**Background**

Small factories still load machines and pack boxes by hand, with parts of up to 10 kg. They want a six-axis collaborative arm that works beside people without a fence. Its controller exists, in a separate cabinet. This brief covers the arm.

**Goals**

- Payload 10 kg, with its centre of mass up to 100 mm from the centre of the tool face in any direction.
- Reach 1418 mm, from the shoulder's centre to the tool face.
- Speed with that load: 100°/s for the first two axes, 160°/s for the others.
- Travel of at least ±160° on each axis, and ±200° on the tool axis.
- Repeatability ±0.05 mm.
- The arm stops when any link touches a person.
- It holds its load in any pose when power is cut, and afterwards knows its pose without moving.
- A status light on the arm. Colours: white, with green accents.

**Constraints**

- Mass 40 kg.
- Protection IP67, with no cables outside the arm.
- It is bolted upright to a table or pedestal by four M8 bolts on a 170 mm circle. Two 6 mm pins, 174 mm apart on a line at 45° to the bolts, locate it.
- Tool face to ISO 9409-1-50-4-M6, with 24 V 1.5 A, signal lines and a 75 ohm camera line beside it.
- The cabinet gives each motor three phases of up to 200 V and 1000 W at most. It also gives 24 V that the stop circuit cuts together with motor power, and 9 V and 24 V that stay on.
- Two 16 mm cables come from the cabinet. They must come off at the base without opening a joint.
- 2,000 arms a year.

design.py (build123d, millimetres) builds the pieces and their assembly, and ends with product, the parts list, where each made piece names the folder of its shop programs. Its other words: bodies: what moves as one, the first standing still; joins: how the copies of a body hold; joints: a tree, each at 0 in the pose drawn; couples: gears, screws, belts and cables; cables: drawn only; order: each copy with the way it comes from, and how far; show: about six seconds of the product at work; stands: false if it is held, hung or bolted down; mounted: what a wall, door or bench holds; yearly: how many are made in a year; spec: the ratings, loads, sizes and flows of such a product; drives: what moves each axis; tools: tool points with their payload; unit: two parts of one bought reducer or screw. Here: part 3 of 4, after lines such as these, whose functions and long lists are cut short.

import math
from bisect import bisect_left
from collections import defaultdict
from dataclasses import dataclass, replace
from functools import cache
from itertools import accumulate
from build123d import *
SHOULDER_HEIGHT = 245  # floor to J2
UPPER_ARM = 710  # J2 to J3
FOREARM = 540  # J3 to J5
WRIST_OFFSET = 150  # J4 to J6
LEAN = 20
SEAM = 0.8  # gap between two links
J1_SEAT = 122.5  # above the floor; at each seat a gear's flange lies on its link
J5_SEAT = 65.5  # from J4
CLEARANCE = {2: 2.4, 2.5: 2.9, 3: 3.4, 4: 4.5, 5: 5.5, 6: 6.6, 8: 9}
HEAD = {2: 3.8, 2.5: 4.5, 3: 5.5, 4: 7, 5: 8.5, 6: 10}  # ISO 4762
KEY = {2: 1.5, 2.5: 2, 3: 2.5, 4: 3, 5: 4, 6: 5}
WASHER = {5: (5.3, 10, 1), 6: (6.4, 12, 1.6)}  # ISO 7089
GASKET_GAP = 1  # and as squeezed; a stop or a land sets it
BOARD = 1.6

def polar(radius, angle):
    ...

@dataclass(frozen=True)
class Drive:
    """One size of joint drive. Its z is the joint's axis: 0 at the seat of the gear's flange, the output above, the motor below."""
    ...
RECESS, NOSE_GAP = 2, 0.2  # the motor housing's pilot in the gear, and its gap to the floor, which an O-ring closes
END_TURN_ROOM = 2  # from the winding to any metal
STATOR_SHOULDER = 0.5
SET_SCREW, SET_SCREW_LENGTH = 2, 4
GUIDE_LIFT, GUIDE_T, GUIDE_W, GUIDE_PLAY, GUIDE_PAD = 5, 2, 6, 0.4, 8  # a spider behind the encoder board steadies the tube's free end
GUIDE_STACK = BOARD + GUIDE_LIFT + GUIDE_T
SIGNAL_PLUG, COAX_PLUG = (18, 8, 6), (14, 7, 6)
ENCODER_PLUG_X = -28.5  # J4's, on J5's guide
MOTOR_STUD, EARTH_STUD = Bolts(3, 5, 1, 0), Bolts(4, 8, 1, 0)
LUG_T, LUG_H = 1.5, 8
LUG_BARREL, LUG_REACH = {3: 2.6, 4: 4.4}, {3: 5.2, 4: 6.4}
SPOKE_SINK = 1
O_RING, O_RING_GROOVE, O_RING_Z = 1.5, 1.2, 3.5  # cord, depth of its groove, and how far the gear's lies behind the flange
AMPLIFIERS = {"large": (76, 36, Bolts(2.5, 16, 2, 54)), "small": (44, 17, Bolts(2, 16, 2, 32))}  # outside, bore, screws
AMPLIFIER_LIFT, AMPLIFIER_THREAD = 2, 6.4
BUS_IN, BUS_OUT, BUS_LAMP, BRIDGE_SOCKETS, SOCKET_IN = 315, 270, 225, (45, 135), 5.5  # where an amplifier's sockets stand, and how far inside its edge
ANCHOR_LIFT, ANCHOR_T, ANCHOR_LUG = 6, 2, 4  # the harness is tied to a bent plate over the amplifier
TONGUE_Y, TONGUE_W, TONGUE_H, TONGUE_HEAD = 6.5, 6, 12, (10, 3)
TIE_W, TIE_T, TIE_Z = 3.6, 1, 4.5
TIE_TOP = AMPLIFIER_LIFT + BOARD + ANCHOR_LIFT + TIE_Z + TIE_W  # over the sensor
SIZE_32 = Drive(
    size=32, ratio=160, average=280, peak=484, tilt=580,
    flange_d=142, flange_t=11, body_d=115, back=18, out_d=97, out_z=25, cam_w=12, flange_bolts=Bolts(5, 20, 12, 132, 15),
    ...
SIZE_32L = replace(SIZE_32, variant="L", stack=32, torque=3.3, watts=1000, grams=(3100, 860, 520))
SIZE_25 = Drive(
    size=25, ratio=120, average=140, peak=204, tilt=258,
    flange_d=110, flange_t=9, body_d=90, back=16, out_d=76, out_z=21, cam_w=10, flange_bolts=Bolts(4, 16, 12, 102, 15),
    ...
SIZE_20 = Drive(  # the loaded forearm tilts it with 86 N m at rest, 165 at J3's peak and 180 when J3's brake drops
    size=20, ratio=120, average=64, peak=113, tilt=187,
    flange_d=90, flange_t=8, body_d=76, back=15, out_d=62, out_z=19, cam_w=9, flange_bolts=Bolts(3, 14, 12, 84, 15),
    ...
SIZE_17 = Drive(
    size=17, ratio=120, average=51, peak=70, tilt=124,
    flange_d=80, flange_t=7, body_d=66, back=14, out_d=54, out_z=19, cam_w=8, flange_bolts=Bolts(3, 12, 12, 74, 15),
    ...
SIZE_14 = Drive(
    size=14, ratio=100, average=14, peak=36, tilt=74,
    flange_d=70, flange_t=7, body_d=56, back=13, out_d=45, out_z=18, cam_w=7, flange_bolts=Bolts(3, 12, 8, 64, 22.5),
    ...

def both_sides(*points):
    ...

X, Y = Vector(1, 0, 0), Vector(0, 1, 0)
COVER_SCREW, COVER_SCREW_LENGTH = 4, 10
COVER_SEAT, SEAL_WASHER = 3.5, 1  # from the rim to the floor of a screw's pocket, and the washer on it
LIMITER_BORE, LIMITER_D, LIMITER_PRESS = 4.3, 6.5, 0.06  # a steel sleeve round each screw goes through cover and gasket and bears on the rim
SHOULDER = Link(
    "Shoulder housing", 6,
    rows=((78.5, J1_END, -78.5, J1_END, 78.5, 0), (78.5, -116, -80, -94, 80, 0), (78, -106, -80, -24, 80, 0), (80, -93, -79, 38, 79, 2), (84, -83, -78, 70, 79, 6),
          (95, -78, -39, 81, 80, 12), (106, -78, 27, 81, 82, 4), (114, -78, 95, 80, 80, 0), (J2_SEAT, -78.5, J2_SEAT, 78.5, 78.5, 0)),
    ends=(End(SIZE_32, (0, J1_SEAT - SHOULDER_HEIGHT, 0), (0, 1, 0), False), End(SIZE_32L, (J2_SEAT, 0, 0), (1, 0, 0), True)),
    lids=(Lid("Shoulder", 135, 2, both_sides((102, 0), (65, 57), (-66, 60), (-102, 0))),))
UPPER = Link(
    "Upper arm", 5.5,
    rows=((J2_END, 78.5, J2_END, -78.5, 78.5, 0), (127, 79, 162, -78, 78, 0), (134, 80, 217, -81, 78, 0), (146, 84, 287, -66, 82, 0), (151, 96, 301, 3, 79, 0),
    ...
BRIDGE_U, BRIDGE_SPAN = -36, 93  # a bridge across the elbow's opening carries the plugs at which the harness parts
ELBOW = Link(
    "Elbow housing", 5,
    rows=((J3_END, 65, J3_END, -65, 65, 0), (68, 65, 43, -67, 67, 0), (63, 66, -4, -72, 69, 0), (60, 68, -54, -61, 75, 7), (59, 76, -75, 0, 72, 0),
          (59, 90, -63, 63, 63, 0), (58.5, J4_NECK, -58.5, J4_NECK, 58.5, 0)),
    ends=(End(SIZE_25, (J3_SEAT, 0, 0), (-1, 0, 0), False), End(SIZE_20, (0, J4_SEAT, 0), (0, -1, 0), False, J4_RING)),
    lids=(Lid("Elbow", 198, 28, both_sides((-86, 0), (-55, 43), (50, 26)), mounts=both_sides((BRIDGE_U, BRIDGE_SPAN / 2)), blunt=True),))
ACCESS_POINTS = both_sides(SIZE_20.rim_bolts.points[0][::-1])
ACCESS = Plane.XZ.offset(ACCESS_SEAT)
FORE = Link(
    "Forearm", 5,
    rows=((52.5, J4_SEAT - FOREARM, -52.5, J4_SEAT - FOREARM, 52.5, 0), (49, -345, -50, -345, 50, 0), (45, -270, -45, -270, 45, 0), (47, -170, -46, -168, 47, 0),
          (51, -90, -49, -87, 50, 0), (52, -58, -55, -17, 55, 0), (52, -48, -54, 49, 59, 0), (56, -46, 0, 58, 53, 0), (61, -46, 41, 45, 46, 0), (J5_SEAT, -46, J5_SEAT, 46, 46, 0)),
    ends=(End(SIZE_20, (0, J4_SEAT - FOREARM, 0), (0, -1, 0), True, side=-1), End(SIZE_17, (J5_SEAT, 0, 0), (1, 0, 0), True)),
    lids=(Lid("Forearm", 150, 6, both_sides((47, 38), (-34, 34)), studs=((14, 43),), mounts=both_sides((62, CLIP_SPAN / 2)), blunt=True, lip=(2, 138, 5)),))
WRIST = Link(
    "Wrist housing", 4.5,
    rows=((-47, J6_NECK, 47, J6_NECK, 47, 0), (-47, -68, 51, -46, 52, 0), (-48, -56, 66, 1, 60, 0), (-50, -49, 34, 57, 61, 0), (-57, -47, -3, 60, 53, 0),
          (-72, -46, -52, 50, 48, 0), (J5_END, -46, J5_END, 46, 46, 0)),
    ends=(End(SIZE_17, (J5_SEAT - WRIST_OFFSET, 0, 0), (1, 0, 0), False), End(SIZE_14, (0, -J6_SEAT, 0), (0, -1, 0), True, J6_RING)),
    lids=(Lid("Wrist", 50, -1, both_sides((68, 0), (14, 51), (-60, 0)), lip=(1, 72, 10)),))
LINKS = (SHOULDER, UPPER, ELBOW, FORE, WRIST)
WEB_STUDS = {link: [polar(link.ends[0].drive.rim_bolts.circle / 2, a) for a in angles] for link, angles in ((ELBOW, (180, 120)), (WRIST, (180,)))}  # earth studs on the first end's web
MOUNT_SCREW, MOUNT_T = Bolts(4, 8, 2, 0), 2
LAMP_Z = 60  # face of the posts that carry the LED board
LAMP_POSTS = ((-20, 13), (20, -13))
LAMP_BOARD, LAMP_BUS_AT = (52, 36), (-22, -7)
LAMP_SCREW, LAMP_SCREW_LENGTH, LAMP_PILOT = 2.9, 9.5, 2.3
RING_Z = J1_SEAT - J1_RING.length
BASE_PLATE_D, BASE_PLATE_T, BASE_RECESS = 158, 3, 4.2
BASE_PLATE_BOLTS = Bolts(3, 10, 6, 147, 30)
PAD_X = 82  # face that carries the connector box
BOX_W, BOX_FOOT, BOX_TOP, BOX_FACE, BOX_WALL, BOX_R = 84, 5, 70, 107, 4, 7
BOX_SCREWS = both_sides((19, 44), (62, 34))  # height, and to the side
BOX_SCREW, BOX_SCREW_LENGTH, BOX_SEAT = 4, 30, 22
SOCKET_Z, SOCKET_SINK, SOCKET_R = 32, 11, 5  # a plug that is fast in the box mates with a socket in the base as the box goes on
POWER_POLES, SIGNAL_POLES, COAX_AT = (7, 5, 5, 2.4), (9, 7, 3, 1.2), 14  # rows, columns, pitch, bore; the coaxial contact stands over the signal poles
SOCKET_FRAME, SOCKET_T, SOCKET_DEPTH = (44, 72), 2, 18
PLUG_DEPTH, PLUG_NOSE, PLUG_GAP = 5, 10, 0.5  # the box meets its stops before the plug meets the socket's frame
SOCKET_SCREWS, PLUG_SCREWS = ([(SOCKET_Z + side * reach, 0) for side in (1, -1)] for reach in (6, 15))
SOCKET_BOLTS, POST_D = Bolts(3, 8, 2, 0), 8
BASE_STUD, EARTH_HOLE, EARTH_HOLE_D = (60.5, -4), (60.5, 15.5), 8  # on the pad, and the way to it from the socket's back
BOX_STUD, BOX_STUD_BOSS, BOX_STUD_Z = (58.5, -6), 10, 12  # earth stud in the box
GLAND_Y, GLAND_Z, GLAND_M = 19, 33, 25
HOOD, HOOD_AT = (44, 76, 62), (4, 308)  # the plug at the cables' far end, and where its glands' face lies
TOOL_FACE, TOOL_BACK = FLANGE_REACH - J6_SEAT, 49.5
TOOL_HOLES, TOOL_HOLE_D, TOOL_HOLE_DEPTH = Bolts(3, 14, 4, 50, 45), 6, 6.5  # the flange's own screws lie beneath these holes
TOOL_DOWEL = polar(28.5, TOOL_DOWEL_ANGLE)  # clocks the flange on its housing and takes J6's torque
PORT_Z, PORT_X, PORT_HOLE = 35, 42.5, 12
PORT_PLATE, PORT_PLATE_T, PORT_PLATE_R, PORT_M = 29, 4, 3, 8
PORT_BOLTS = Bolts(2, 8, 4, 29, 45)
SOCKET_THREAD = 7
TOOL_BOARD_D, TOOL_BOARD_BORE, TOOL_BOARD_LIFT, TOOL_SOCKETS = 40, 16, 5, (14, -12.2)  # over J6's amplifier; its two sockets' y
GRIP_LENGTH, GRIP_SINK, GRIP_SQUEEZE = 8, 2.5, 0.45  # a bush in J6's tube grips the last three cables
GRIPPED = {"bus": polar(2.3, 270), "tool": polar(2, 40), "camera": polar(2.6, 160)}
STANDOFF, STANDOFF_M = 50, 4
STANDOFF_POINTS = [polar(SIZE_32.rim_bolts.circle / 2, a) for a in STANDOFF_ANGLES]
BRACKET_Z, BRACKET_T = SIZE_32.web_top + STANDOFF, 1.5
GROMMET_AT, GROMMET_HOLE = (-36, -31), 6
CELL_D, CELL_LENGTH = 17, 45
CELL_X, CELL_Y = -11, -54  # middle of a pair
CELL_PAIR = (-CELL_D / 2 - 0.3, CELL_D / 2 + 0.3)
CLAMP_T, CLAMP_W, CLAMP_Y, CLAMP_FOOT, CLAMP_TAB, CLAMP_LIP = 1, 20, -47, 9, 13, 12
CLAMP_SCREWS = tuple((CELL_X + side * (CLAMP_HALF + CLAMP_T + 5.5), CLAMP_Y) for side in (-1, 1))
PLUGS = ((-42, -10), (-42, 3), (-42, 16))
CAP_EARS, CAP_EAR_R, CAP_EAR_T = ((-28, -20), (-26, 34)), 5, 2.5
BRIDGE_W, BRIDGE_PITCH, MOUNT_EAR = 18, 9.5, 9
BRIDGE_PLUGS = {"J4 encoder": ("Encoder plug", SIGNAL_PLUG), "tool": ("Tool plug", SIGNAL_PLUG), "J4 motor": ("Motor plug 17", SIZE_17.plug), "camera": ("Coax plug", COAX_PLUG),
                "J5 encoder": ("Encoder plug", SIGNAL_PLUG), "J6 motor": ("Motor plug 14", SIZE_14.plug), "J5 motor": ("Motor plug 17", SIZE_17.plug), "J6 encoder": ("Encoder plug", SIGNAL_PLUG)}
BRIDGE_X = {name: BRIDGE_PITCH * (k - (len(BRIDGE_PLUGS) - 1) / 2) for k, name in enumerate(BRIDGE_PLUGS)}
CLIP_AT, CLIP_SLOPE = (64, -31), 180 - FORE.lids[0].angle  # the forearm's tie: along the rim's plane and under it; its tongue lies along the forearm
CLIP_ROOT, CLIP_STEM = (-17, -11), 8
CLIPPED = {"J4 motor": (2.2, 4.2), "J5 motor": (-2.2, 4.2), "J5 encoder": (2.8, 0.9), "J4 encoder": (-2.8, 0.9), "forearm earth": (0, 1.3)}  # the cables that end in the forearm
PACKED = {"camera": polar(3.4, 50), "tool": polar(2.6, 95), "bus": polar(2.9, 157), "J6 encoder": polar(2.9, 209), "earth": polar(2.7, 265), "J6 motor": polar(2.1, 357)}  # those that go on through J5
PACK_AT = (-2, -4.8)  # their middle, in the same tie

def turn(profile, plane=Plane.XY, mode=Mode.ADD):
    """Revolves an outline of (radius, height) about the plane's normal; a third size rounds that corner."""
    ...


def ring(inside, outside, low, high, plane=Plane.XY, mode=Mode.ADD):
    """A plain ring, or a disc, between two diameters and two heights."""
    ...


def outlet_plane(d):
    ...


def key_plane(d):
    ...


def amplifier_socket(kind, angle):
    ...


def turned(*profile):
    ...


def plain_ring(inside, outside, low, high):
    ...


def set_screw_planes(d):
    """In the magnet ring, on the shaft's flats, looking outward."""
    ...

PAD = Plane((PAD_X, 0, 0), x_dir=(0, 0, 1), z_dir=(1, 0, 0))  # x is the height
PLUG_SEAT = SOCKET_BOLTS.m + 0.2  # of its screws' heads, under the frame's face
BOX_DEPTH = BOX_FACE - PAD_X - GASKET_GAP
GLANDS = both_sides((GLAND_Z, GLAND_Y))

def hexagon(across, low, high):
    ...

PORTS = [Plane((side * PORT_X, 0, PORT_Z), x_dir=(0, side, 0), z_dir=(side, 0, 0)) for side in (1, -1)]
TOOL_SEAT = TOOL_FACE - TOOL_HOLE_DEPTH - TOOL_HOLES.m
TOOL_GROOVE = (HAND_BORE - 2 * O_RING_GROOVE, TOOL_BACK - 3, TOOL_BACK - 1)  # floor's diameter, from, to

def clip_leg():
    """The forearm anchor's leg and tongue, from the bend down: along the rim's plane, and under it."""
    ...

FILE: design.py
def clip_foot():
    """A bar between the two screws, and a stem up to the bend."""
    mounts, tip, edge = FORE.lids[0].mounts, clip_leg()[-1][0], TONGUE_Y - MOUNT_T
    with BuildSketch(mode=Mode.PRIVATE) as foot:
        SlotCenterPoint((mounts[0][0], 0), mounts[0], MOUNT_EAR)
        with Locations((tip, edge)):
            Rectangle(mounts[0][0] - tip, CLIP_STEM, align=(Align.MIN, Align.MAX))
        with Locations(*mounts):
            Circle(CLEARANCE[MOUNT_SCREW.m] / 2, mode=Mode.SUBTRACT)
    return foot.sketch


def make_forearm_anchor():
    """The forearm's cables are tied to its tongue, so that J4's twist and their weight stop before the plugs and J5's coil.
    A second one, turned round, carries the upper arm's run below J3's coil."""
    t, leg = MOUNT_T, clip_leg()
    with BuildPart() as part:
        extrude(clip_foot(), t, dir=(0, 0, 1))
        with BuildSketch(Plane.YZ.offset(leg[-1][0])):
            with BuildLine():
                CenterArc((TONGUE_Y - t, -t), 1.5 * t, 0, 90)
            trace(line_width=t)
        extrude(amount=leg[0][0] - leg[-1][0], dir=(1, 0, 0))
        with BuildSketch(Plane.XZ.offset(-TONGUE_Y)):
            Polygon(*leg, align=None)
        extrude(amount=t, dir=(0, 1, 0))
    return part.part


# ================================================================ fasteners
def make_screw(m, length):
    """ISO 4762."""
    r, c = HEAD[m] / 2, m / 10
    with BuildPart() as part:
        turn([(0, -length), (m / 2 - c, -length), (m / 2, c - length), (m / 2, 0), (r, 0), (r, m - c), (r - c, m), (0, m)])
        with BuildSketch(Plane.XY.offset(m)):
            RegularPolygon(KEY[m] / 2, 6, major_radius=False)
        extrude(amount=-0.55 * m, mode=Mode.SUBTRACT)
    return part.part


def make_countersunk_screw(m, length):
    """ISO 10642."""
    with BuildPart() as part:
        turn([(0, -length), (m / 2, -length), (m / 2, -0.62 * m), (1.12 * m, 0), (0, 0)])
        with BuildSketch():
            RegularPolygon(KEY[m] * 0.4, 6, major_radius=False)
        extrude(amount=-0.4 * m, mode=Mode.SUBTRACT)
    return part.part


def make_tapping_screw():
    r, length = LAMP_SCREW / 2, LAMP_SCREW_LENGTH
    return turned((0, -length), (0.3, -length), (r, 2.3 - length), (r, 0), (2.75, 0), (2.75, 1.4), (1.8, 2.4), (0, 2.4))


def make_set_screw(m, length, key):
    """With a flat point; its top lies on z = 0."""
    r, c = m / 2, m / 10
    with BuildPart() as part:
        turn([(0, -length), (r - c, -length), (r, c - length), (r, 0), (0, 0)])
        with BuildSketch():
            RegularPolygon(key / 2, 6, major_radius=False)
        extrude(amount=-0.4 * length, mode=Mode.SUBTRACT)
    return part.part


def make_dowel(d):
    """ISO 2338 m6."""
    r, c, length = d.dowel_d / 2 + 0.005, d.dowel_d / 10, d.dowel_length
    return turned((0, 0), (r - c, 0), (r, c), (r, length - c), (r - c, length), (0, length))


def make_washer(m):
    bore, outside, t = WASHER[m]
    return plain_ring(bore, outside, 0, t)


def make_seal_washer(m, outside):
    return plain_ring(m, outside, 0, SEAL_WASHER)


def make_limiter():
    return plain_ring(LIMITER_BORE, LIMITER_D, 0, COVER_SEAT)


def make_lock_nut():
    """ISO 10511 M3."""
    with BuildPart() as part:
        hexagon(5.5, 0, 2.4)
        turn([(0, 2.4), (2.6, 2.4), (2.2, 4), (0, 4)])
        ring(0, 3, 0, 4, mode=Mode.SUBTRACT)
    return part.part


def make_spacer(m, length):
    return plain_ring(m + 0.2, 2 * m, 0, length)


def make_standoff():
    with BuildPart() as part:
        hexagon(7, 0, STANDOFF)
        ring(0, STANDOFF_M, -8, 0)
        ring(0, STANDOFF_M, STANDOFF - 9, STANDOFF, mode=Mode.SUBTRACT)
    return part.part


# ================================================================ the pose: each link's frame, and each drive's in the two links that it joins
SHOULDER_AT = Pos(0, 0, SHOULDER_HEIGHT) * Rot(90, 0, 0)
UPPER_AT = Pos(0, 0, SHOULDER_HEIGHT) * Rot(90 - LEAN, 0, 0)
ELBOW_AT = Pos((UPPER_AT * Pos(0, UPPER_ARM)).position) * Rot(180, 0, 0)
FORE_AT = ELBOW_AT * Pos(0, FOREARM)
WRIST_AT = Pos((FORE_AT * Pos(WRIST_OFFSET, 0)).position) * Rot(90, 0, 0)
FRAME = {SHOULDER: SHOULDER_AT, UPPER: UPPER_AT, ELBOW: ELBOW_AT, FORE: FORE_AT, WRIST: WRIST_AT}
BODY = {SHOULDER: "shoulder", UPPER: "upper arm", ELBOW: "elbow", FORE: "forearm", WRIST: "wrist"}
FLIP = Rot(180, 0, 0)
MIDDLE = [(0, 0)]


def end_at(link, k):
    return FRAME[link] * link.ends[k].plane.location


def lid_at(link, k=0):
    return FRAME[link] * link.lids[k].plane.location


def spot(frame, *point):
    return (frame * Pos(*point)).position


def heading(frame, *way):
    return spot(frame, *way) - frame.position


def listed(vector):
    return [round(c, 3) + 0 for c in vector]


@dataclass(frozen=True, eq=False)
class Joint:
    """An axis: its drive, the body that houses the drive and the one on its output, and the drive's frame in each."""

    name: str
    drive: Drive
    housing: str
    seat: Location
    driven: str
    output: Location
    travel: tuple  # from the pose, about the drive's z
    speed: int


JOINTS = J1, J2, J3, J4, J5, J6 = (
    Joint("J1", SIZE_32, "base", end_at(SHOULDER, 0), "shoulder", end_at(SHOULDER, 0), (-280, 100), 120),
    Joint("J2", SIZE_32L, "shoulder", end_at(SHOULDER, 1), "upper arm", end_at(UPPER, 0), (LEAN - 160, LEAN + 160), 120),  # from 166 degrees off upright the elbow would meet a pedestal
    Joint("J3", SIZE_25, "upper arm", end_at(UPPER, 1), "elbow", end_at(ELBOW, 0), (LEAN - 270, LEAN + 270), 180),
    Joint("J4", SIZE_20, "forearm", end_at(FORE, 0), "elbow", end_at(ELBOW, 1), (-190, 190), 180),
    Joint("J5", SIZE_17, "forearm", end_at(FORE, 1), "wrist", end_at(WRIST, 0), (-270, 90), 180),
    Joint("J6", SIZE_14, "wrist", end_at(WRIST, 1), "flange", end_at(WRIST, 1), (-225, 225), 180))
CHAIN = ("base", *BODY.values(), "flange")

# ================================================================ copies, joins and order of assembly
PLACES, BODIES, JOINS, NAMED = defaultdict(list), defaultdict(list), [], {}


def put(piece, body, *places):
    """Notes where copies of a piece stand and which body carries them; gives their names."""
    names = [f"{piece}-{len(PLACES[piece]) + k}" for k in range(1, len(places) + 1)]
    PLACES[piece] += places
    BODIES[body] += names
    return names


def copies(piece, shape):
    return [place * shape for place in PLACES[piece]]


def join(how, these, that):
    JOINS.extend([this, that[0], how] for this in these)


def step(names, frame, side, travel):
    """Comes along the frame's z, from that side."""
    return {"put": names, "from": listed(heading(frame, 0, 0, side)), "travel": travel}


def group(name, first, steps, frame, side, travel):
    """Built aside on its first copy, and then put in."""
    return [{"group": name, "steps": [{"put": first}, *steps]}, step([f"@{name}"], frame, side, travel)]


def screws(name, points, body, frame, z, side, travel):
    """Screws whose heads bear at z and look to that side."""
    return step(put(name, body, *(frame * Pos(*p, z) * Rot(90 - 90 * side, 0, 0) for p in points)), frame, side, travel)


def bolt(bolts, *where):
    return screws(bolts.name, bolts.points, *where)


def ball_bearing(j, z, body, frame):
    name = f"Bearing {j.drive.bearing}"
    return put(f"{name} inner ring", f"{j.name} rotor", j.seat * Pos(0, 0, z)), put(f"{name} outer ring", body, frame * Pos(0, 0, z))


def stack(layers, bolts, body, frame):
    """Plates over the frame's xy plane, on spacers, under one set of screws. A layer is a piece, its lift and its thickness."""
    steps, z = [], 0
    for piece, lift, thickness in layers:
        if lift:
            steps.append(screws(f"Spacer M{bolts.m}x{lift}", bolts.points, body, frame, z, 1, 30))
        steps.append(step(put(piece, body, frame * Pos(0, 0, z + lift)), frame, 1, 30))
        z += lift + thickness
    return [*steps, bolt(bolts, body, frame, z, 1, 30)]


def on_sensor(j):
    """The amplifier's frame, on the sensor's face."""
    return j.output * Pos(0, 0, j.drive.web_z) * Rot(0, 0, j.drive.amplifier_turn)


def behind(j):
    """The encoder board's frame; its z looks away from the motor."""
    return j.seat * Pos(0, 0, j.drive.board_z) * FLIP


def fit_amplifier(j):
    """The bridges' two plugs go into the amplifier. The harness is tied over it, at J6 gripped in the tube, so that no plug takes any twist."""
    d, frame = j.drive, on_sensor(j)
    board, bolts = (f"Amplifier board {d.amplifier}", AMPLIFIER_LIFT, BOARD), AMPLIFIERS[d.amplifier][2]
    if j is J6:
        grip = put("Cable grip", j.driven, frame * Pos(0, 0, -GRIP_SINK))
        join("press", grip, NAMED[j.name]["tube"])
        return [step(grip, frame, 1, 20), *stack([board, ("Tool board", TOOL_BOARD_LIFT, BOARD)], bolts, j.driven, frame)]
    anchor = f"Harness anchor {d.amplifier}"
    steps = stack([board, (anchor, ANCHOR_LIFT, ANCHOR_T)], bolts, j.driven, frame)
    tie = put(f"{j.name} tie", j.driven, frame * Pos(0, 0, TIE_TOP - TIE_W))
    join("tie", tie, [f"{anchor}-{len(PLACES[anchor])}"])
    return [*steps, {"put": tie, "in_place": "tied"}]


def motor_earth(j):
    d = j.drive
    return j.seat * Pos(*d.earth_at, -d.back - d.housing_t) * Rot(0, 0, d.earth_angle) * FLIP


BOX_AT = PAD.location * Pos(0, 0, GASKET_GAP)
LUGS = {  # each stud's face is bare metal
    "base": PAD.location * Pos(*BASE_STUD) * Rot(0, 0, 180),
    "box": BOX_AT * Pos(*BOX_STUD, BOX_STUD_Z) * FLIP,
    "forearm": lid_at(FORE) * Pos(*FORE.lids[0].studs[0]),
    **{(BODY[link], k): end_at(link, 0) * Pos(*at, link.ends[0].drive.web_top) * Rot(0, 0, math.degrees(math.atan2(at[1], at[0])) - 90) for link, studs in WEB_STUDS.items() for k, at in enumerate(studs)}}


def earth_stud(stud, body, frame, travel, flat=False):
    return [step(put(f"Earth lug M{stud.m}" + " flat" * flat, body, frame), frame, 1, travel), bolt(stud, body, frame, LUG_T, 1, travel)]


def snap_plug(piece, j, x):
    """Into the back of j's tube guide."""
    plug, guide = put(piece, j.housing, behind(j) * Pos(x, 0, GUIDE_STACK) * Rot(0, 0, 90)), f"Tube guide {j.drive.size}"
    join("snap", plug, [f"{guide}-{len(PLACES[guide])}"])
    return step(plug, behind(j), 1, 10)


def fit_motor(j):
    """The stator is bonded into its housing and the shaft goes in from the front. The rear bearing is pressed on from behind and locked by the snap ring; the seal plate shuts the front."""
    d, seat, fast = j.drive, j.seat, f"{j.name} rotor"
    outlet, keyway = seat * outlet_plane(d).location, seat * key_plane(d).location
    housing, stator, winding = (put(f"{piece} {d.motor}", j.housing, seat) for piece in ("Motor housing", "Stator", "Winding"))
    plate, seal = (put(f"{piece} {d.size}", j.housing, seat) for piece in ("Seal plate", "Shaft seal"))
    shaft, rotor = (put(f"{piece} {d.motor}", fast, seat) for piece in ("Motor shaft", "Rotor"))
    bush, key, (inner, outer) = put(f"Lead bush {d.size}", j.housing, outlet), put(d.key_name, fast, keyway), ball_bearing(j, d.rear_bearing, j.housing, seat)
    snap_ring = put(f"Snap ring {d.size}", fast, seat * Pos(0, 0, d.rear_bearing))
    o_ring = put(f"Motor O-ring {d.size}", j.housing, seat * Pos(0, 0, d.housing_top + NOSE_GAP - O_RING_GROOVE / 2))
    join("press", inner + key, shaft)
    join("glue", rotor, shaft)
    join("glue", stator + outer + bush + plate, housing)
    join("press", seal, plate)
    NAMED[j.name] = {"motor": stator + rotor, "shaft": shaft}
    return group(f"{j.name} motor", housing, [
        step(bush, outlet, 1, 20), step(stator + winding, seat, 1, 70), *earth_stud(MOTOR_STUD, j.housing, motor_earth(j), 70),
        *group(f"{j.name} shaft", shaft, [step(rotor, seat, -1, 90)], seat, 1, 110),
        step(inner + outer, seat, -1, 40), {"put": snap_ring, "in_place": "opened"},
        *group(f"{j.name} seal", plate, [step(seal, seat, 1, 10)], seat, 1, 60), step(o_ring, seat, 1, 50),
        step(key, keyway, 1, 10)], seat, -1, 60)


def fit_drive(j, link):
    """Gear, motor, brake and encoder are built up on the bench and go into their link motor first; the torque sensor follows, gauged and calibrated.
    Wave generator and front bearing are pressed on while the shaft's bare tail stands on the press's anvil.
    The magnet ring is drawn up against a gauge that lies on the brake's three posts, and is locked there."""
    d, seat, out, fast = j.drive, j.seat, j.output, f"{j.name} rotor"

    def fixed(piece, place=Pos()):
        return put(f"{piece} {d.size}", j.housing, seat * place)

    def turning(piece, place=Pos()):
        return put(f"{piece} {d.size}", j.driven, out * place)

    def spinning(piece, place=Pos()):
        return put(f"{piece} {d.size}", fast, seat * place)

    flange, sleeve, flexspline, cam = fixed("Gear flange"), fixed("Wear sleeve"), turning("Flexspline"), spinning("Wave generator")
    gear = fixed("Circular spline") + flange + turning("Output ring") + flexspline + cam
    motor, (inner, outer) = fit_motor(j), ball_bearing(j, d.front_bearing, j.driven, out)
    sensor, tube = turning("Torque sensor"), put(f"Cable tube {d.motor}", j.driven, out)
    gauges = put("Strain gauge", j.driven, *(out * Rot(0, 0, a) * Pos(d.spoke_r, 0, d.web_z - SPOKE_SINK) for a in range(0, 360, 90)))
    dowel = put(d.dowel_name, j.driven, out * Pos(*d.dowel_at, d.web_z - d.dowel_length / 2))
    gear_dowel = put(d.dowel_name, j.housing, seat * Pos(*d.gear_dowel_at, -d.dowel_length / 2))
    join("press", cam + inner, NAMED[j.name]["shaft"])
    join("press", sleeve, flange)
    join("glue", tube + gauges, sensor)
    join("press", dowel, sensor)  # m6 in a reamed hole, and locked with retaining compound
    join("press", gear_dowel, link)
    NAMED[j.name].update(gear=cam + flexspline, tube=tube)
    long, set_screws = round(d.web_z - d.board_z) + 20, [seat * Pos(0, 0, d.shaft_end) * plane.location for plane in set_screw_planes(d)]
    drive = [
        step(sleeve, seat, 1, 30), *motor,
        bolt(d.housing_bolts, j.housing, seat, -d.back - d.housing_t, -1, long),
        step(inner + outer, seat, 1, 20),
        step(fixed("Brake", Pos(0, 0, d.housing_end)) + spinning("Brake disc", Pos(0, 0, d.brake_end)), seat, -1, 40),
        bolt(d.brake_bolts, j.housing, seat, d.brake_end + d.brake_bolts.m, -1, 40),
        step(spinning("Magnet ring", Pos(0, 0, d.shaft_end)), seat, -1, 20),
        *(screws("Set screw", MIDDLE, fast, frame, SET_SCREW_LENGTH, 1, 40) for frame in set_screws),
        *stack([(f"Encoder board {d.size}", 0, BOARD), (f"Tube guide {d.size}", GUIDE_LIFT, GUIDE_T)], d.board_bolts, j.housing, behind(j)),
        *([] if j is J4 else [snap_plug(f"Motor plug {d.size}", j, d.plug_x)]),
        {"put": fixed("Gear O-ring", Pos(0, 0, -O_RING_Z)), "in_place": "opened"}]  # O-rings are stretched into their grooves
    return [
        step(gear_dowel, seat, 1, 20),
        *group(f"{j.name} drive", gear, drive, seat, 1, long),  # its flange is bedded in anaerobic sealant, which closes the way to the screw holes
        bolt(d.flange_bolts, j.housing, seat, d.flange_t, 1, 50),
        step(turning("Wave washer", Pos(0, 0, d.nose)), out, 1, 20),
        *group(f"{j.name} sensor", sensor, [step(tube, out, -1, 30), step(gauges, out, 1, 10), step(dowel, out, 1, 20)], out, 1, long + 20),
        bolt(d.hub_bolts, j.driven, out, d.hub_seat, 1, 40),
        *fit_amplifier(j)]


def lip_seal(j, link):
    seal = put(f"Lip seal {j.drive.size}", j.driven, j.output)
    join("press", seal, link)
    return step(seal, j.output, -1, 20)


def green_ring(name, body, frame, link):
    ring_copy = put(f"{name} ring", body, frame)
    join("glue", ring_copy, link)
    return ring_copy


def rim_screws(j, travel, points=None):
    """Each on a hardened washer, which presses the casting with 150 MPa at most: 8 kN from an M5, 11 from an M6.
    With a third of that lost, friction still holds 160 N m at J4 and 100 at J5."""
    bolts, z = j.drive.rim_bolts, j.drive.web_top
    return [screws(name, points or bolts.points, j.driven, j.output, z + lift, 1, travel) for name, lift in ((f"Washer M{bolts.m}", 0), (bolts.name, WASHER[bolts.m][2]))]


BRIDGE_AT = lid_at(ELBOW) * Pos(BRIDGE_U, 0) * Rot(0, 0, 90)
CLIPS = {UPPER: lid_at(UPPER, 1) * Pos(UPPER.lids[1].mounts[0][0] + FORE.lids[0].mounts[0][0], 0) * Rot(0, 0, 180), FORE: lid_at(FORE)}
ARM_TIE, CLIP_TIE = (frame * Pos(CLIP_AT[0], 0, CLIP_AT[1]) * Rot(0, 90 + CLIP_SLOPE, 0) for frame in CLIPS.values())

def fit_mount(link, k):
    """The elbow's bridge with its plugs, or the anchor of upper arm or forearm and its tie."""
    frame, body = lid_at(link, k), BODY[link]
    fix = screws(MOUNT_SCREW.name, link.lids[k].mounts, body, frame, MOUNT_T, 1, 40)
    if link in CLIPS:
        at, tied = CLIPS[link], CLIP_TIE if link is FORE else ARM_TIE
        anchor, tie = put("Forearm anchor", body, at), put(f"{link.name} tie", body, tied * Pos(0, 0, -TIE_W / 2))
        join("tie", tie, anchor)
        return [{"put": anchor, "path": [listed(heading(at, 0, 0, 5)), listed(heading(at, -15, 0, 0)), listed(heading(at, 0, 0, 60))]}, fix, {"put": tie, "in_place": "tied"}]
    bridge = put("Plug bridge", body, BRIDGE_AT)
    plugs = [put(piece, body, BRIDGE_AT * Pos(BRIDGE_X[name], 0, MOUNT_T) * Rot(0, 0, 90))[0] for name, (piece, _) in BRIDGE_PLUGS.items()]
    join("snap", plugs, bridge)
    return [*group("bridge", bridge, [step(plugs, frame, 1, 10)], frame, 1, 40), fix]


def cover(link, k=0):
    """Gasket, cover and screws; the shoulder's cover carries the light strip and its board."""
    lid, frame, body = link.lids[k], lid_at(link, k), BODY[link]
    gasket, shell = put(f"{lid.name} gasket", body, frame), put(f"{lid.name} cover", body, frame)
    limiters = put("Compression limiter", body, *(frame * Pos(*p) for p in lid.screws))
    join("press", limiters, shell)
    inside = [step(limiters, frame, -1, 10)]
    if link is SHOULDER:
        lens = put("Light strip", body, frame)
        join("glue", lens, shell)
        inside += [step(lens, frame, -1, 100), step(put("Lamp board", body, frame * Pos(0, 0, LAMP_Z - BOARD)), frame, -1, 80),
                   screws("Tapping screw", LAMP_POSTS, body, frame, LAMP_Z - BOARD, -1, 80)]
    return [*(earth_stud(EARTH_STUD, body, LUGS[body], 40, flat=True) if lid.studs else []), *(fit_mount(link, k) if lid.mounts else []),
            step(gasket, frame, 1, 120), *group(f"{lid.name} cover", shell, inside, frame, 1, 120),
            screws(f"Seal washer M{COVER_SCREW}", lid.screws, body, frame, COVER_SEAT, 1, 100),
            screws(f"Screw M{COVER_SCREW}x{COVER_SCREW_LENGTH}", lid.screws, body, frame, COVER_SEAT + SEAL_WASHER, 1, 100)]


SOCKET_AT = PAD.location * Pos(0, 0, -SOCKET_SINK)
PLUG_AT = SOCKET_AT * Pos(0, 0, SOCKET_T + PLUG_GAP)
HOOD_PLANE = Plane((*HOOD_AT, HOOD[0] / 2), x_dir=(0, 0, 1), z_dir=(0, -1, 0))


def fit_base():
    base = put("Base", "base", Pos())
    return [{"put": base}, step(green_ring("J1", "base", Pos(0, 0, RING_Z) * Rot(0, 0, 180), base), Pos(), 1, 50), *fit_drive(J1, base)]


def close_base():
    """The box with its glands and its plug belongs to the cabinet's cables. Its four screws draw the plug home, and with them out it comes off the arm."""
    face, under, screw = BOX_AT * Pos(0, 0, BOX_DEPTH), Pos(0, 0, BASE_RECESS) * FLIP, f"Screw M{BOX_SCREW}x{BOX_SCREW_LENGTH}"
    glands = put("Cable gland", "base", *(face * Pos(*p) for p in GLANDS))
    nuts = put("Gland nut", "base", *(face * Pos(*p, -BOX_WALL) * FLIP for p in GLANDS))
    hood = put("Cabinet plug", "base", HOOD_PLANE.location)
    far_glands = put("Cable gland", "base", *(HOOD_PLANE.location * Pos(*p) for p in both_sides((0, GLAND_Y))))
    return [
        step(put("Base socket", "base", SOCKET_AT), SOCKET_AT, 1, 40),
        screws(SOCKET_BOLTS.name, SOCKET_SCREWS, "base", SOCKET_AT, SOCKET_T, 1, 40),
        *earth_stud(EARTH_STUD, "base", LUGS["base"], 30, flat=True),
        step(put("Box gasket", "base", PAD.location), BOX_AT, 1, 30),
        *group("box", put("Connector box", "base", BOX_AT), [
            step(glands, face, 1, 20), step(nuts, face, -1, 40), *earth_stud(EARTH_STUD, "base", LUGS["box"], 30, flat=True),
            step(put("Base plug", "base", PLUG_AT), PLUG_AT, -1, 20), screws(SOCKET_BOLTS.name, PLUG_SCREWS, "base", PLUG_AT, PLUG_SEAT, -1, 30)], BOX_AT, 1, 50),
        screws(screw, BOX_SCREWS, "base", BOX_AT, BOX_SEAT, 1, 60),
        step(put("Base gasket", "base", under), under, 1, 20),
        step(put("Base plate", "base", under * Pos(0, 0, GASKET_GAP)), under, 1, 20),
        screws("Countersunk screw", BASE_PLATE_BOLTS.points, "base", under, GASKET_GAP + BASE_PLATE_T, 1, 20),
        *group("plug", hood, [step(far_glands, HOOD_PLANE.location, 1, 20)], Pos(), 1, 100)]


def fit_link(link, j, travel, housed=None):
    """A link goes over the drive before it, is screwed to that drive's sensor through its cover's opening, and takes the drive that it houses."""
    body = BODY[link]
    casting = put(link.name, body, FRAME[link])
    steps = [lip_seal(j, casting)]
    if link is ELBOW:
        steps += [lip_seal(J4, casting), step(green_ring("J4", body, J4.output * Pos(0, 0, SEAM), casting), J4.output, -1, 60)]
    if link is WRIST:
        steps += [step(green_ring("J6", body, J6.seat * FLIP, casting), J6.seat, 1, 30)]
    studs = [s for k in range(len(WEB_STUDS.get(link, ()))) for s in earth_stud(EARTH_STUD, body, LUGS[body, k], travel)]
    return [*group(body, casting, steps, j.output, 1, 80), *rim_screws(j, travel), *studs, *(fit_drive(housed, casting) if housed else [])]


def fit_forearm():
    """The forearm carries both its drives when it goes into the elbow. J4's leads come up the forearm to two plugs under its cover.
    J4's rim screws go in by the elbow's opening; the driver reaches two of them the same way, and two through holes that are then plugged."""
    casting = put(FORE.name, "forearm", FORE_AT)
    drives = [*fit_drive(J4, casting), *fit_drive(J5, casting), snap_plug(f"Motor plug {SIZE_17.size}", J5, -SIZE_17.plug_x), snap_plug("Encoder plug", J5, ENCODER_PLUG_X)]
    way_in = [listed(heading(J4.output, 0, 0, 85)), listed(heading(lid_at(ELBOW), 0, 0, 90))]
    rim = [{"put": s["put"], "path": way_in} for at in J4.drive.rim_bolts.points for s in rim_screws(J4, 0, [at])]
    return [*group("forearm", casting, drives, J4.output, -1, 80), *rim, screws("Access plug", ACCESS_POINTS, "elbow", ELBOW_AT * ACCESS.location, 0, 1, 20)]


def fit_flange():
    """Each socket is screwed into its plate on the bench, and its lead is plugged in before the tool flange shuts the housing.
    The J6 rim screws lie outside the tool flange's O-ring, so each has a seal under its head."""
    d, frame = SIZE_14, J6.output
    housing, tool = put("Flange housing", "flange", frame), put("Tool flange", "flange", frame)
    dowel = put("Flange dowel", "flange", frame * Pos(*TOOL_DOWEL, TOOL_BACK - d.dowel_length / 2))
    join("press", dowel, housing)
    steps = [*group("flange", housing, [lip_seal(J6, housing), step(dowel, frame, 1, 20)], frame, 1, 50),
             screws(f"Seal washer M{d.rim_bolts.m}", d.rim_bolts.points, "flange", frame, d.web_top, 1, 40), bolt(d.rim_bolts, "flange", frame, d.web_top + SEAL_WASHER, 1, 40)]
    for port, socket in zip(PORTS, ("Tool socket", "Camera socket")):
        at, face = frame * port.location, PORT_PLATE_T
        steps += [step(put("Port gasket", "flange", at * Pos(0, 0, -GASKET_GAP)), at, 1, 20),
                  *group(socket, put("Port plate", "flange", at), [step(put(socket, "flange", at * Pos(0, 0, face)), at, 1, 20)], at, 1, 20), bolt(PORT_BOLTS, "flange", at, face, 1, 20)]
    return [*steps, *group("tool", tool, [{"put": put("Flange O-ring", "flange", frame * Pos(0, 0, sum(TOOL_GROOVE[1:]) / 2)), "in_place": "opened"}], frame, 1, 30),
            bolt(TOOL_HOLES, "flange", frame, TOOL_SEAT, 1, 30)]


BRACKET_AT = J2.output * Pos(0, 0, BRACKET_Z)
BRACKET_FACES = (BRACKET_AT * Pos(CELL_X, 0, BRACKET_T), BRACKET_AT * Pos(CELL_X, 0, 0) * Rot(0, 180, 0))


def fit_bracket():
    """Cells, their plugs and the cap are put on the bracket, which stands on three posts over the J2 bore."""
    body, front = "upper arm", BRACKET_AT * Pos(0, 0, BRACKET_T)
    bracket, plugs = put("Battery bracket", body, BRACKET_AT), put("Battery plug", body, *(front * Pos(*p) for p in PLUGS))
    join("snap", plugs, bracket)
    steps = [step(plugs, front, 1, 20), step(put("Grommet", body, BRACKET_AT * Pos(*GROMMET_AT)), front, 1, 10)]
    for k, face in enumerate(BRACKET_FACES, 1):
        strap = face * Pos(0, CLAMP_Y)
        pad, clamp = put("Cell pad", body, strap), put("Cell clamp", body, strap)
        join("glue", pad, clamp)
        steps += [step(put("Cell", body, *(face * Pos(x, CELL_Y, CELL_D / 2) * Rot(90, 0, 0) for x in CELL_PAIR)), face, 1, 30),
                  *group(f"clamp {k}", clamp, [step(pad, face, -1, 30)], face, 1, 30)]
    steps += [step(put("Harness cap", body, front), front, 1, 50)]
    for points, head, nut in ((CLAMP_SCREWS, CLAMP_T, CLAMP_T), (CAP_EARS, CAP_EAR_T, 0)):
        steps += [screws("Screw M3x10", points, body, front, head, 1, 60), screws("Lock nut", points, body, BRACKET_AT, -nut, -1, 40)]
    return [screws("Standoff", STANDOFF_POINTS, body, J2.output, SIZE_32.web_top, 1, 130), *group("bracket", bracket, steps, BRACKET_AT, 1, 120),
            screws(f"Screw M{STANDOFF_M}x8", STANDOFF_POINTS, body, front, 0, 1, 100)]


ORDER = [
    *fit_base(), *fit_link(SHOULDER, J1, 200, J2), *fit_link(UPPER, J2, 160, J3), *fit_link(ELBOW, J3, 130), *fit_forearm(), *fit_link(WRIST, J5, 130, J6), *fit_flange(),
    *fit_bracket(), *close_base(),
    *(s for link in LINKS for k in range(len(link.lids)) for s in cover(link, k))]

# ================================================================ harness
# Its cables are fine-stranded, PTFE-insulated cores in loose sleeves, greased where they pass a bore, so that each core twists by itself.
# Behind the bores of J3 and J5 it lies in a coil about the joint's axis, between two ties, which winds and unwinds; the leads are heat-set to these turns, and greased with PFPE.
# It comes finished and tested in two parts, which meet at the elbow's bridge, and is threaded one lead at a time with its plugs on:
# beside a motor plug, J4's bore has 128 mm2 left for 64 of cable and J5's 46 for 24; through J6's go the bus, then the tool's plug, then the coaxial one.
BUS_D, ENCODER_D, TOOL_CABLE_D, COAX_D, LEAD_D, BOND_D, GAUGE_LEAD_D, THERMISTOR_D = 2.5, 2.4, 3, 1.2, 1.6, 2.8, 0.5, 0.8
BEND = 3.1  # radius, in diameters
BUNDLE_D = 12.2  # of the cables that go on through J3 and J4
BUS_ASIDE = (0, -7.5)  # where the next length of the bus lies in a tie
WIRE_Z = BOARD + 2  # at which a cable enters a board's socket
SOCKET_BACK = PAD_X - SOCKET_SINK - SOCKET_DEPTH
LOOP_R, LOOP_Z, FAN_Z = 51, 10, 21  # on the base's floor, and where the cables leave the socket
COIL_FORE, COIL_WRIST, WALL_LANE = 24, 25, 36  # radii; J4's own leads pass outside the forearm's coil
COIL_ARM, COIL_TIP = 35, 31  # radii of J3's coil under the upper arm's top cover, and of J5's under the forearm's
J5_LAY, SPREAD_R = 14, 200  # the angle of the lanes in J5's tie, and the bend with which they spread to it


def way(body, frame, *corners):
    """Corners of a bundle's middle, each a place in that frame and a radius."""
    return [(body, spot(frame, *at), radius) for *at, radius in corners]


def helix(r, start, heights, taper=0):
    """Four corners to a turn, each nearer the axis by the taper; the first and the last are tighter."""
    return [(*polar((r - taper * k) * math.sqrt(2), start + 90 * k), z, r - taper * k - (1 if 0 < k < len(heights) - 1 else 6)) for k, z in enumerate(heights)]


FLOOR_LOOP = way("base", Pos(), (0, 0, LOOP_Z, 23.3), (40, 0, LOOP_Z, 16.5), (40, LOOP_R, LOOP_Z, 33), (-LOOP_R, LOOP_R, LOOP_Z, LOOP_R - 1), (-LOOP_R, -LOOP_R, LOOP_Z, LOOP_R - 1))
TO_POWER = way("base", Pos(), (18, -LOOP_R, LOOP_Z, 22), (32, -14, FAN_Z - 4, 30), (SOCKET_BACK, -14, FAN_Z, 0))
TO_SIGNAL = way("base", Pos(), (26, -LOOP_R, LOOP_Z, 20), (37, -4, FAN_Z - 1, 20), (37, GLAND_Y, FAN_Z, 15), (SOCKET_BACK, GLAND_Y, FAN_Z, 0))
ARM_COIL = way("upper arm", J3.seat * FLIP, (0, 0, 110, 20), (-COIL_ARM, 13, 127, 20), (-COIL_ARM, -COIL_ARM, 129, 20), *helix(COIL_ARM, 315, range(130, 171, 4)),
               (-COIL_ARM, -25, 170, 40))  # from J3's bore back
WAYS = (  # from each bore to the next; the forearm's ends before its tie
    way("shoulder", SHOULDER_AT, (0, -34, 0, 26), (-14, -34, 54, 28), (-16, 46, 54, 44), (-24, 46, -48, 44), (-30, -42, -48, 29), (-30, -42, 0, 18), (-30, 0, 0, 23)),
    way("upper arm", J2.output, (0, 0, 64, 28), (32, 0, 117, 24), (32, -130, 117, 100)) + way("upper arm", UPPER_AT, (216, 260, 0, 100))
    + way("upper arm", ARM_TIE, (0, 0, 100, 100), (0, 0, -25, 30)) + ARM_COIL[::-1],
    way("elbow", ELBOW_AT, (0, 0, 0, 18)),
    way("forearm", J4.seat * FLIP, (0, 0, 88, 30), *helix(COIL_FORE, 135, range(143, 228, 7))) + way("forearm", FORE_AT, (-22.5, -100, 0, 0)))
TRUNK = [corner for corners in WAYS for corner in corners]
PAST = dict(zip(JOINTS, accumulate(map(len, WAYS), initial=0)))  # the first corner beyond each bore
BELOW_ARM_TIE = PAST[J3] - len(ARM_COIL) - 2
PARTING = {J2: (PAST[J1], 65.5), J3: (BELOW_ARM_TIE, 200), J6: (PAST[J5] - 1, 37.8)}  # before which corner a drive's cables leave the bundle, and how far from its axis
TIP_COIL = (way("forearm", CLIP_TIE, (*PACK_AT, 25, 0), (*PACK_AT, -6, 20))  # from the forearm's tie into J5's bore
            + way("forearm", J5.seat * FLIP, (-17, -35, 85, 18), *helix(COIL_TIP, 315, range(89, 102, 2), 1), (-17, -37, 106, 17), (42, -20, 115, 17), (0, 0, 90, 17), (0, 0, 70, 0)))
WRIST_COIL = way("wrist", J6.seat * FLIP, (0, 0, 135, 13), (COIL_WRIST, 0, 135, 11.5), (COIL_WRIST, COIL_WRIST, 135, 13), *helix(COIL_WRIST, 135, range(133, 105, -2)))  # from J6's bore back


@dataclass(frozen=True)
class Lane:
    """A cable in the bundle: its diameter, the last bore that it passes, where it lies from the middle in J1's, and the first bore that it passes."""

    d: float
    last: Joint
    angle: float
    radius: float = None
    first: Joint = J1

    shift = property(lambda c: Vector(*polar((BUNDLE_D - c.d) / 2 if c.radius is None else c.radius, c.angle - 90)))


LANES = {
    "bus": Lane(BUS_D, J6, 0, 0), "tool": Lane(TOOL_CABLE_D, J6, 138), "camera": Lane(COAX_D, J6, 166), "cells": Lane(LEAD_D, J2, 215, 7.1),
    "earth": Lane(BOND_D, J5, 308), "forearm earth": Lane(BOND_D, J4, 121, 7, J4),
    "J2 motor": Lane(SIZE_32.lead_d, J1, 20, 9.5), "J2 encoder": Lane(ENCODER_D, J1, 150, 7.4),
    "J3 motor": Lane(SIZE_25.lead_d, J2, 340, 9), "J3 encoder": Lane(ENCODER_D, J2, 180, 7.4),
    "J4 motor": Lane(SIZE_20.lead_d, J4, 60), "J4 encoder": Lane(ENCODER_D, J4, 104),
    "J5 motor": Lane(SIZE_17.lead_d, J4, 262), "J5 encoder": Lane(ENCODER_D, J4, 15),
    "J6 motor": Lane(SIZE_14.lead_d, J5, 203), "J6 encoder": Lane(ENCODER_D, J5, 341)}
CLIP_BUNDLE = [*((*at, LANES[name].d) for name, at in CLIPPED.items()), *((PACK_AT[0] + x, PACK_AT[1] + y, LANES[name].d) for name, (x, y) in PACKED.items())]


def bends(corners):
    """Each inner corner, with the ways in and out and half the angle between them."""
    for before, corner, after in zip(corners, corners[1:], corners[2:]):
        way_in, way_out = (corner[1] - before[1]).normalized(), (after[1] - corner[1]).normalized()
        yield *corner, way_in, way_out, math.radians(way_in.get_angle(way_out)) / 2


def beside(middle, shift):
    """The corners of a cable that starts at that shift from a bundle's middle and runs beside it."""
    corners = [(middle[0][0], middle[0][1] + shift, None)]
    for body, at, radius, way_in, way_out, half in bends(middle):
        inward = shift.dot(way_out) / math.sin(2 * half)
        corners.append((body, at + shift - way_in * inward * math.tan(half), radius and radius - inward))
        shift -= (way_in + way_out) * shift.dot(way_out) / (1 + way_in.dot(way_out))
    return [*corners, (middle[-1][0], middle[-1][1] + shift, None)]


def run(body, frame, *points):
    return [(body, spot(frame, *p), None) for p in points]


def lane(name):
    """A cable's corners beyond J1's bore."""
    return beside(run("base", J1.seat, (0, 0, 0)) + TRUNK, LANES[name].shift)[1:]


def feed(name):
    """And before it: from the base's socket once round the floor."""
    branch = TO_POWER if name.endswith(("motor", "earth")) else TO_SIGNAL
    return beside(run("base", J1.seat, (0, 0, 0)) + FLOOR_LOOP + branch, LANES[name].shift)[:0:-1]


def in_bore(name, j):
    """Where a cable lies in a joint's bore, as x and y on its output."""
    return tuple(LANES[name].shift.rotate(Axis.Z, J5_LAY) if j is J5 else spot(j.output.inverse(), *lane(name)[PAST[j]][1]))[:2]


def bundle(j):
    """The cables in a joint's tie, as x, y and diameter."""
    return [(*BUS_ASIDE, BUS_D), *((*in_bore(name, j), c.d) for name, c in LANES.items() if c.first.name <= j.name <= c.last.name)]


def arm_bundle():
    """The same in the upper arm's tie."""
    return [(*tuple(spot(ARM_TIE.inverse(), *lane(name)[BELOW_ARM_TIE][1]))[:2], c.d) for name, c in LANES.items() if c.first.name <= J3.name <= c.last.name]


def cable(d, finish, corners):
    """Straight runs and round bends; a corner without a radius takes the smallest."""
    stations = [(*corners[0][:2], corners[1][1] - corners[0][1])]
    for body, at, radius, way_in, way_out, half in bends(corners):
        radius = max(radius or 0, BEND * d)
        back, middle = radius * math.tan(half), at + (way_out - way_in).normalized() * radius * (1 / math.cos(half) - 1)
        stations += [(body, at - way_in * back, way_in), *([(body, middle, way_in + way_out)] if half > 0.45 else []), (body, at + way_out * back, way_out)]
    stations.append((*corners[-1][:2], corners[-1][1] - corners[-2][1]))
    return {"d": d, "finish": finish, "through": [[body, listed(at), listed(along.normalized())] for body, at, along in stations]}


def past_tie(name, j, rise):
    """A cable's place that far beyond a joint's tie."""
    return run(j.driven, on_sensor(j), (*in_bore(name, j), TIE_TOP + rise))


def harness(name, finish, end, tail):
    """A lane's cable from the base's socket up to a corner of the trunk, and its tail. One that passes the elbow is two, with a plug between them."""
    d = LANES[name].d
    if name not in BRIDGE_PLUGS:
        return [cable(d, finish, feed(name) + lane(name)[:end] + tail)]
    x, (long, _, high) = BRIDGE_X[name], BRIDGE_PLUGS[name][1]
    into, out = (run("elbow", BRIDGE_AT, *((x, side * (long / 2 + lead), MOUNT_T + high / 2) for lead in (BEND * d + 1, 0))) for side in (-1, 1))
    return [cable(d, finish, feed(name) + lane(name)[:PAST[J3]] + past_tie(name, J3, 10) + into),
            cable(d, finish, out[::-1] + past_tie(name, J4, 14) + lane(name)[PAST[J4]:end] + tail)]


def through_clip(name):
    """Out of the forearm's coil and through its tie: the trunk's corner at which that begins, the way, and its end in J5's frame."""
    return PAST[J5] - 1, run("forearm", CLIP_TIE, (*CLIPPED[name], 25)), spot(J5.seat.inverse() * CLIP_TIE, *CLIPPED[name], -19)


def through_tip(name):
    """Through the forearm's tie and round J5's coil, close beside the other five; along the bore they spread to their places in J5's tie."""
    *coil, (body, in_tube, _) = beside(TIP_COIL, heading(CLIP_TIE, *PACKED[name], 0))
    return [*coil, (body, in_tube, SPREAD_R), *way("wrist", on_sensor(J5), (*in_bore(name, J5), 0, SPREAD_R))]


def parted(name, j):
    """As through_clip, for a cable that leaves the bundle for j's drive."""
    if j is J5:
        return through_clip(name)
    end, away = PARTING[j]
    tail = through_tip(name) if j is J6 else []
    x, _, z = spot(j.seat.inverse(), *(tail[-1] if tail else lane(name)[end])[1])
    return end, tail, Vector(x, away, z)


def plug_end(j, x, size, side):
    """The middle of one end of a plug on j's guide, in the drive's frame; the harness comes from +y."""
    return Vector(x, side * size[0] / 2, j.drive.board_z - GUIDE_STACK - size[2] / 2)


def to_plug(j, start, x, size):
    """An S of two like arcs."""
    end = plug_end(j, x, size, 1)
    lead = Y * (end - start).length ** 2 / (4 * (start.Y - end.Y))
    return run(j.housing, j.seat, start - lead, end + lead, end)


def power_cables(j):
    d, name = j.drive, f"{j.name} motor"
    if j is J1:
        start = Vector(d.plug_x, SOCKET_BACK, SOCKET_Z - J1_SEAT - 2)
        return [cable(d.lead_d, "orange rubber", run("base", j.seat, start) + to_plug(j, start, d.plug_x, d.plug))]
    host, side = (J5, -1) if j is J4 else (j, 1)
    end, tail, start = parted(name, host)
    return harness(name, "orange rubber", end, tail + to_plug(host, start, side * host.drive.plug_x, d.plug))


def to_encoder(j):
    return run(j.housing, behind(j), (*j.drive.encoder_socket, WIRE_Z + 13), (*j.drive.encoder_socket, WIRE_Z))


def along_wall(angle):
    """From J4's back to beyond the forearm's coil."""
    return run("forearm", J4.seat, (*polar(WALL_LANE, angle), -100), (*polar(WALL_LANE, angle), -250))


def encoder_lines():
    """Each encoder has a line of its own to the base's socket; J4's has a second plug under the forearm's cover."""
    finish, first, far = "purple rubber", to_encoder(J1), plug_end(J5, ENCODER_PLUG_X, SIGNAL_PLUG, -1)
    (_, y, z), (end, tail, start) = first[0][1], through_clip("J4 encoder")
    from_j4 = to_encoder(J4)[::-1] + run("forearm", J4.seat, (*polar(30, 50), -88)) + along_wall(-15)
    lines = [cable(ENCODER_D, finish, run("base", Pos(), (SOCKET_BACK, y + 3, z + 1), (SOCKET_BACK - 8, y + 3, z + 1)) + first),
             *harness("J4 encoder", finish, end, tail + to_plug(J5, start, ENCODER_PLUG_X, SIGNAL_PLUG)),
             cable(ENCODER_D, finish, from_j4 + run("forearm", J5.seat, (-35, 0, -75), (-45, -16, -72), far - Y * 12, far))]
    for j in (J2, J3, J5, J6):
        end, tail, start = parted(f"{j.name} encoder", j)
        lines += harness(f"{j.name} encoder", finish, end, tail + run(j.housing, j.seat, start - Y * 4) + to_encoder(j))
    return lines


def over_tie(j):
    """Out of the bore, through the tie, and down into the amplifier's upright socket."""
    socket, top = amplifier_socket(j.drive.amplifier, BUS_IN), TIE_TOP + BEND * BUS_D
    return run(j.driven, on_sensor(j), (0, 0, top), (*socket, top), (*socket, AMPLIFIER_LIFT + WIRE_Z))

def under_tie(j):
    """Out of the amplifier's side socket, and up through the tie."""
    z = AMPLIFIER_LIFT + WIRE_Z
    return run(j.driven, on_sensor(j), (*amplifier_socket(j.drive.amplifier, BUS_OUT), z), (*BUS_ASIDE, z), (*BUS_ASIDE, TIE_TOP + 2))


def through_grip(name, z):
    """Round the wrist's coil, and down its middle and J6's tube to that height over the sensor."""
    down = run("flange", on_sensor(J6), (0, 0, z))
    return beside(down + WRIST_COIL + run("wrist", on_sensor(J5), (0, 0, TIE_TOP)), heading(on_sensor(J6), *GRIPPED[name], 0))[-2::-1]


def bus_cables():
    """The torque amplifiers' line goes from board to board, each length tied at both its ends; a stub from J1's feeds the lamp."""
    z, third = AMPLIFIER_LIFT + WIRE_Z, amplifier_socket(SIZE_32.amplifier, BUS_LAMP)
    ways = [feed("bus") + over_tie(J1),
            under_tie(J1) + TRUNK[PAST[J1]:PAST[J2]] + over_tie(J2),
            under_tie(J2) + TRUNK[PAST[J2] + 1:PAST[J3]] + over_tie(J3),
            under_tie(J3) + TRUNK[PAST[J3]:PAST[J4]] + under_tie(J4)[::-1],
            over_tie(J4)[::-1] + TRUNK[PAST[J4]:-1] + through_tip("bus") + over_tie(J5),
            under_tie(J5) + through_grip("bus", z) + run("flange", on_sensor(J6), (*amplifier_socket(SIZE_14.amplifier, BUS_OUT), z)),
            run("shoulder", on_sensor(J1), (*third, z), (*third, 40)) + run("shoulder", lid_at(SHOULDER) * Pos(*LAMP_BUS_AT, LAMP_Z + 2), (-13, 0, -18), (-13, 0, 0), (0, 0, 0))]
    return [cable(BUS_D, "blue rubber", corners) for corners in ways]


def tool_cables():
    """The tool's line goes by the tool board; the coaxial one passes between the two boards."""
    frame, (arm_y, tool_y), socket = on_sensor(J6), TOOL_SOCKETS, PORT_X + PORT_PLATE_T - SOCKET_THREAD
    board, gap, port = AMPLIFIER_LIFT + BOARD + TOOL_BOARD_LIFT + WIRE_Z, AMPLIFIER_LIFT + BOARD + TOOL_BOARD_LIFT - 2, PORT_Z - SIZE_14.web_z
    to_camera = run("flange", frame, (0, socket - 18, gap), (0, socket - 10, port), (0, socket, port))
    return [*harness("tool", "grey rubber", PAST[J5] - 1, through_tip("tool") + past_tie("tool", J5, 4) + through_grip("tool", board) + run("flange", frame, (0, arm_y, board))),
            cable(TOOL_CABLE_D, "grey rubber", run("flange", frame, (0, tool_y, board), (0, tool_y - 9, board), (0, tool_y - 17, port), (0, -socket, port))),
            *harness("camera", "black rubber", PAST[J5] - 1, through_tip("camera") + past_tie("camera", J5, 4) + through_grip("camera", gap) + to_camera)]


def drive_leads(j):
    """Three phases, brake and earth run back along the drive as one bunch, into the far end of the motor's plug. The winding's thermistor is plugged into the encoder board."""
    d, host = j.drive, J5 if j is J4 else j
    radius, far = BEND * LEAD_D + d.core_d, plug_end(host, host.drive.plug_x * (1 if host is j else -1), d.plug, -1)
    x, turn_y = d.outlet_x + BEND * d.core_d + 0.5, far.Y - radius - 1
    if j is J4:
        tail = along_wall(0)[1:] + run("forearm", J5.seat, (2 - WALL_LANE, turn_y - 4, -J5_SEAT), (far.X, turn_y - 4, far.Z), far)
    else:
        tail = run(j.housing, j.seat, (x, 0, far.Z), (x, turn_y, far.Z), (far.X, turn_y, far.Z), far)
    middle, inside = [(body, at, radius) for body, at, _ in tail], d.stator_d / 2 - STATOR_SHOULDER - END_TURN_ROOM
    start = run(j.housing, j.seat, (inside, 0, d.outlet_z), (x, 0, d.outlet_z))
    phases = [cable(d.core_d, "red rubber", beside(start + middle, heading(j.seat, 0, *polar(0.58 * d.core_d, a)))) for a in (90, 210, 330)]
    aside, brake_z = (d.core_d + LEAD_D) / 2 + 0.6, d.housing_end - 3
    brake, earth = (beside(run(j.housing, j.seat, (x, 0, brake_z)) + middle, heading(j.seat, 0, side * aside, 0)) for side in (1, -1))
    barrel = spot(j.seat.inverse() * motor_earth(j), 0, -LUG_REACH[MOTOR_STUD.m], LUG_H)
    round_housing = [(*polar(x, share * d.earth_angle), d.housing_end) for share in (0.55, 0.3)]
    low, rim, socket = d.outlet_z - (d.core_d + THERMISTOR_D) / 2 - 0.15, d.board_d / 2 + 3, spot(j.seat.inverse() * behind(j), *d.thermistor_socket, WIRE_Z)
    sensor = [(inside, 0, low), (x - 1, 0, low), (*polar(rim, -30), brake_z - 2), (*polar(rim, -60), d.brake_end), (0, -rim, socket.Z), socket]
    return [*phases, cable(LEAD_D, "yellow rubber", run(j.housing, j.seat, (d.housing_d / 2 - 2, aside, brake_z)) + brake),
            cable(LEAD_D, "green rubber", run(j.housing, j.seat, barrel, (barrel.X, barrel.Y, d.housing_end), *round_housing, (x, -aside, d.housing_end)) + earth[1:]),
            cable(THERMISTOR_D, "white rubber", run(j.housing, j.seat, *sensor))]


def gauge_leads(j):
    """Opposite gauges are linked, round the hub, to a bridge; its lead ends in a plug on the amplifier."""
    d, frame, ways = j.drive, on_sensor(j), []
    pad, edge, z = 0.5 - SPOKE_SINK, AMPLIFIERS[d.amplifier][0] / 2 + 1.8, AMPLIFIER_LIFT + WIRE_Z - 0.3
    for k, socket in enumerate(BRIDGE_SOCKETS):
        first, lift = socket - 45, 0.3 + 0.6 * k
        link = [(*polar(d.hub_d / 2 + 1, first - a), lift) for a in range(15, 180, 30)]
        ways += [[(*polar(d.spoke_r, first), pad), *link, (*polar(d.spoke_r, first - 180), pad)],
                 [(*polar(d.spoke_r, first), pad), (*polar(max(edge - 2, d.hub_d / 2), first + 15), 1.2), (*polar(edge, socket), 1.2), (*polar(edge, socket), z), (*amplifier_socket(d.amplifier, socket), z)]]
    return [cable(GAUGE_LEAD_D, "red rubber", run(j.driven, frame, *points)) for points in ways]


def earth_leads():
    """The bonding wire from the base's socket to the base's stud and to the elbow's; from the elbow's second stud, in one crimp, to forearm and wrist; and from the plug's earth pole to the box."""
    reach, r, rise = LUG_REACH[EARTH_STUD.m], LUG_BARREL[EARTH_STUD.m] / 2, BEND * BOND_D + 0.2

    def to_web(j):
        return past_tie("earth", j, rise) + run(j.driven, LUGS[j.driven, 0], (0, -reach, j.drive.web_z + TIE_TOP + rise - j.drive.web_top), (0, -reach, LUG_H))

    def from_elbow(name, x):
        return run("elbow", LUGS["elbow", 1], (x, -reach, LUG_H), (x, -reach, LUG_H + 2 * rise)) + past_tie(name, J4, 20) + lane(name)[PAST[J4]:-1]

    (_, tail, start), barrel = through_clip("forearm earth"), Vector(0, r - reach - LUG_H, r + 0.1)
    to_stud = run("forearm", J5.seat, start - Y * 6, (22, 32, -73)) + run("forearm", LUGS["forearm"], barrel - Y * rise, barrel)
    base, box = (spot(LUGS[name], *barrel) for name in ("base", "box"))
    y, back, low = base.Y - rise, SOCKET_BACK - rise, base.Z - 2 * rise
    pole_y, pole_z = -GLAND_Y - 2 * POWER_POLES[2], SOCKET_Z + POWER_POLES[2]
    ways = [run("base", Pos(), base, (base.X, y, base.Z), (back, y - 1, base.Z), (back, y - 6, low), (SOCKET_BACK, y - 6, low)),
            feed("earth") + lane("earth")[:PAST[J3]] + to_web(J3),
            from_elbow("forearm earth", BOND_D / 2) + tail + to_stud,
            from_elbow("earth", -BOND_D / 2) + through_tip("earth") + to_web(J5),
            run("base", Pos(), (PLUG_AT.position.X + PLUG_DEPTH, pole_y, pole_z), (box.X, pole_y, pole_z), (box.X, pole_y, box.Z), box)]
    return [cable(BOND_D, "green rubber", corners) for corners in ways]
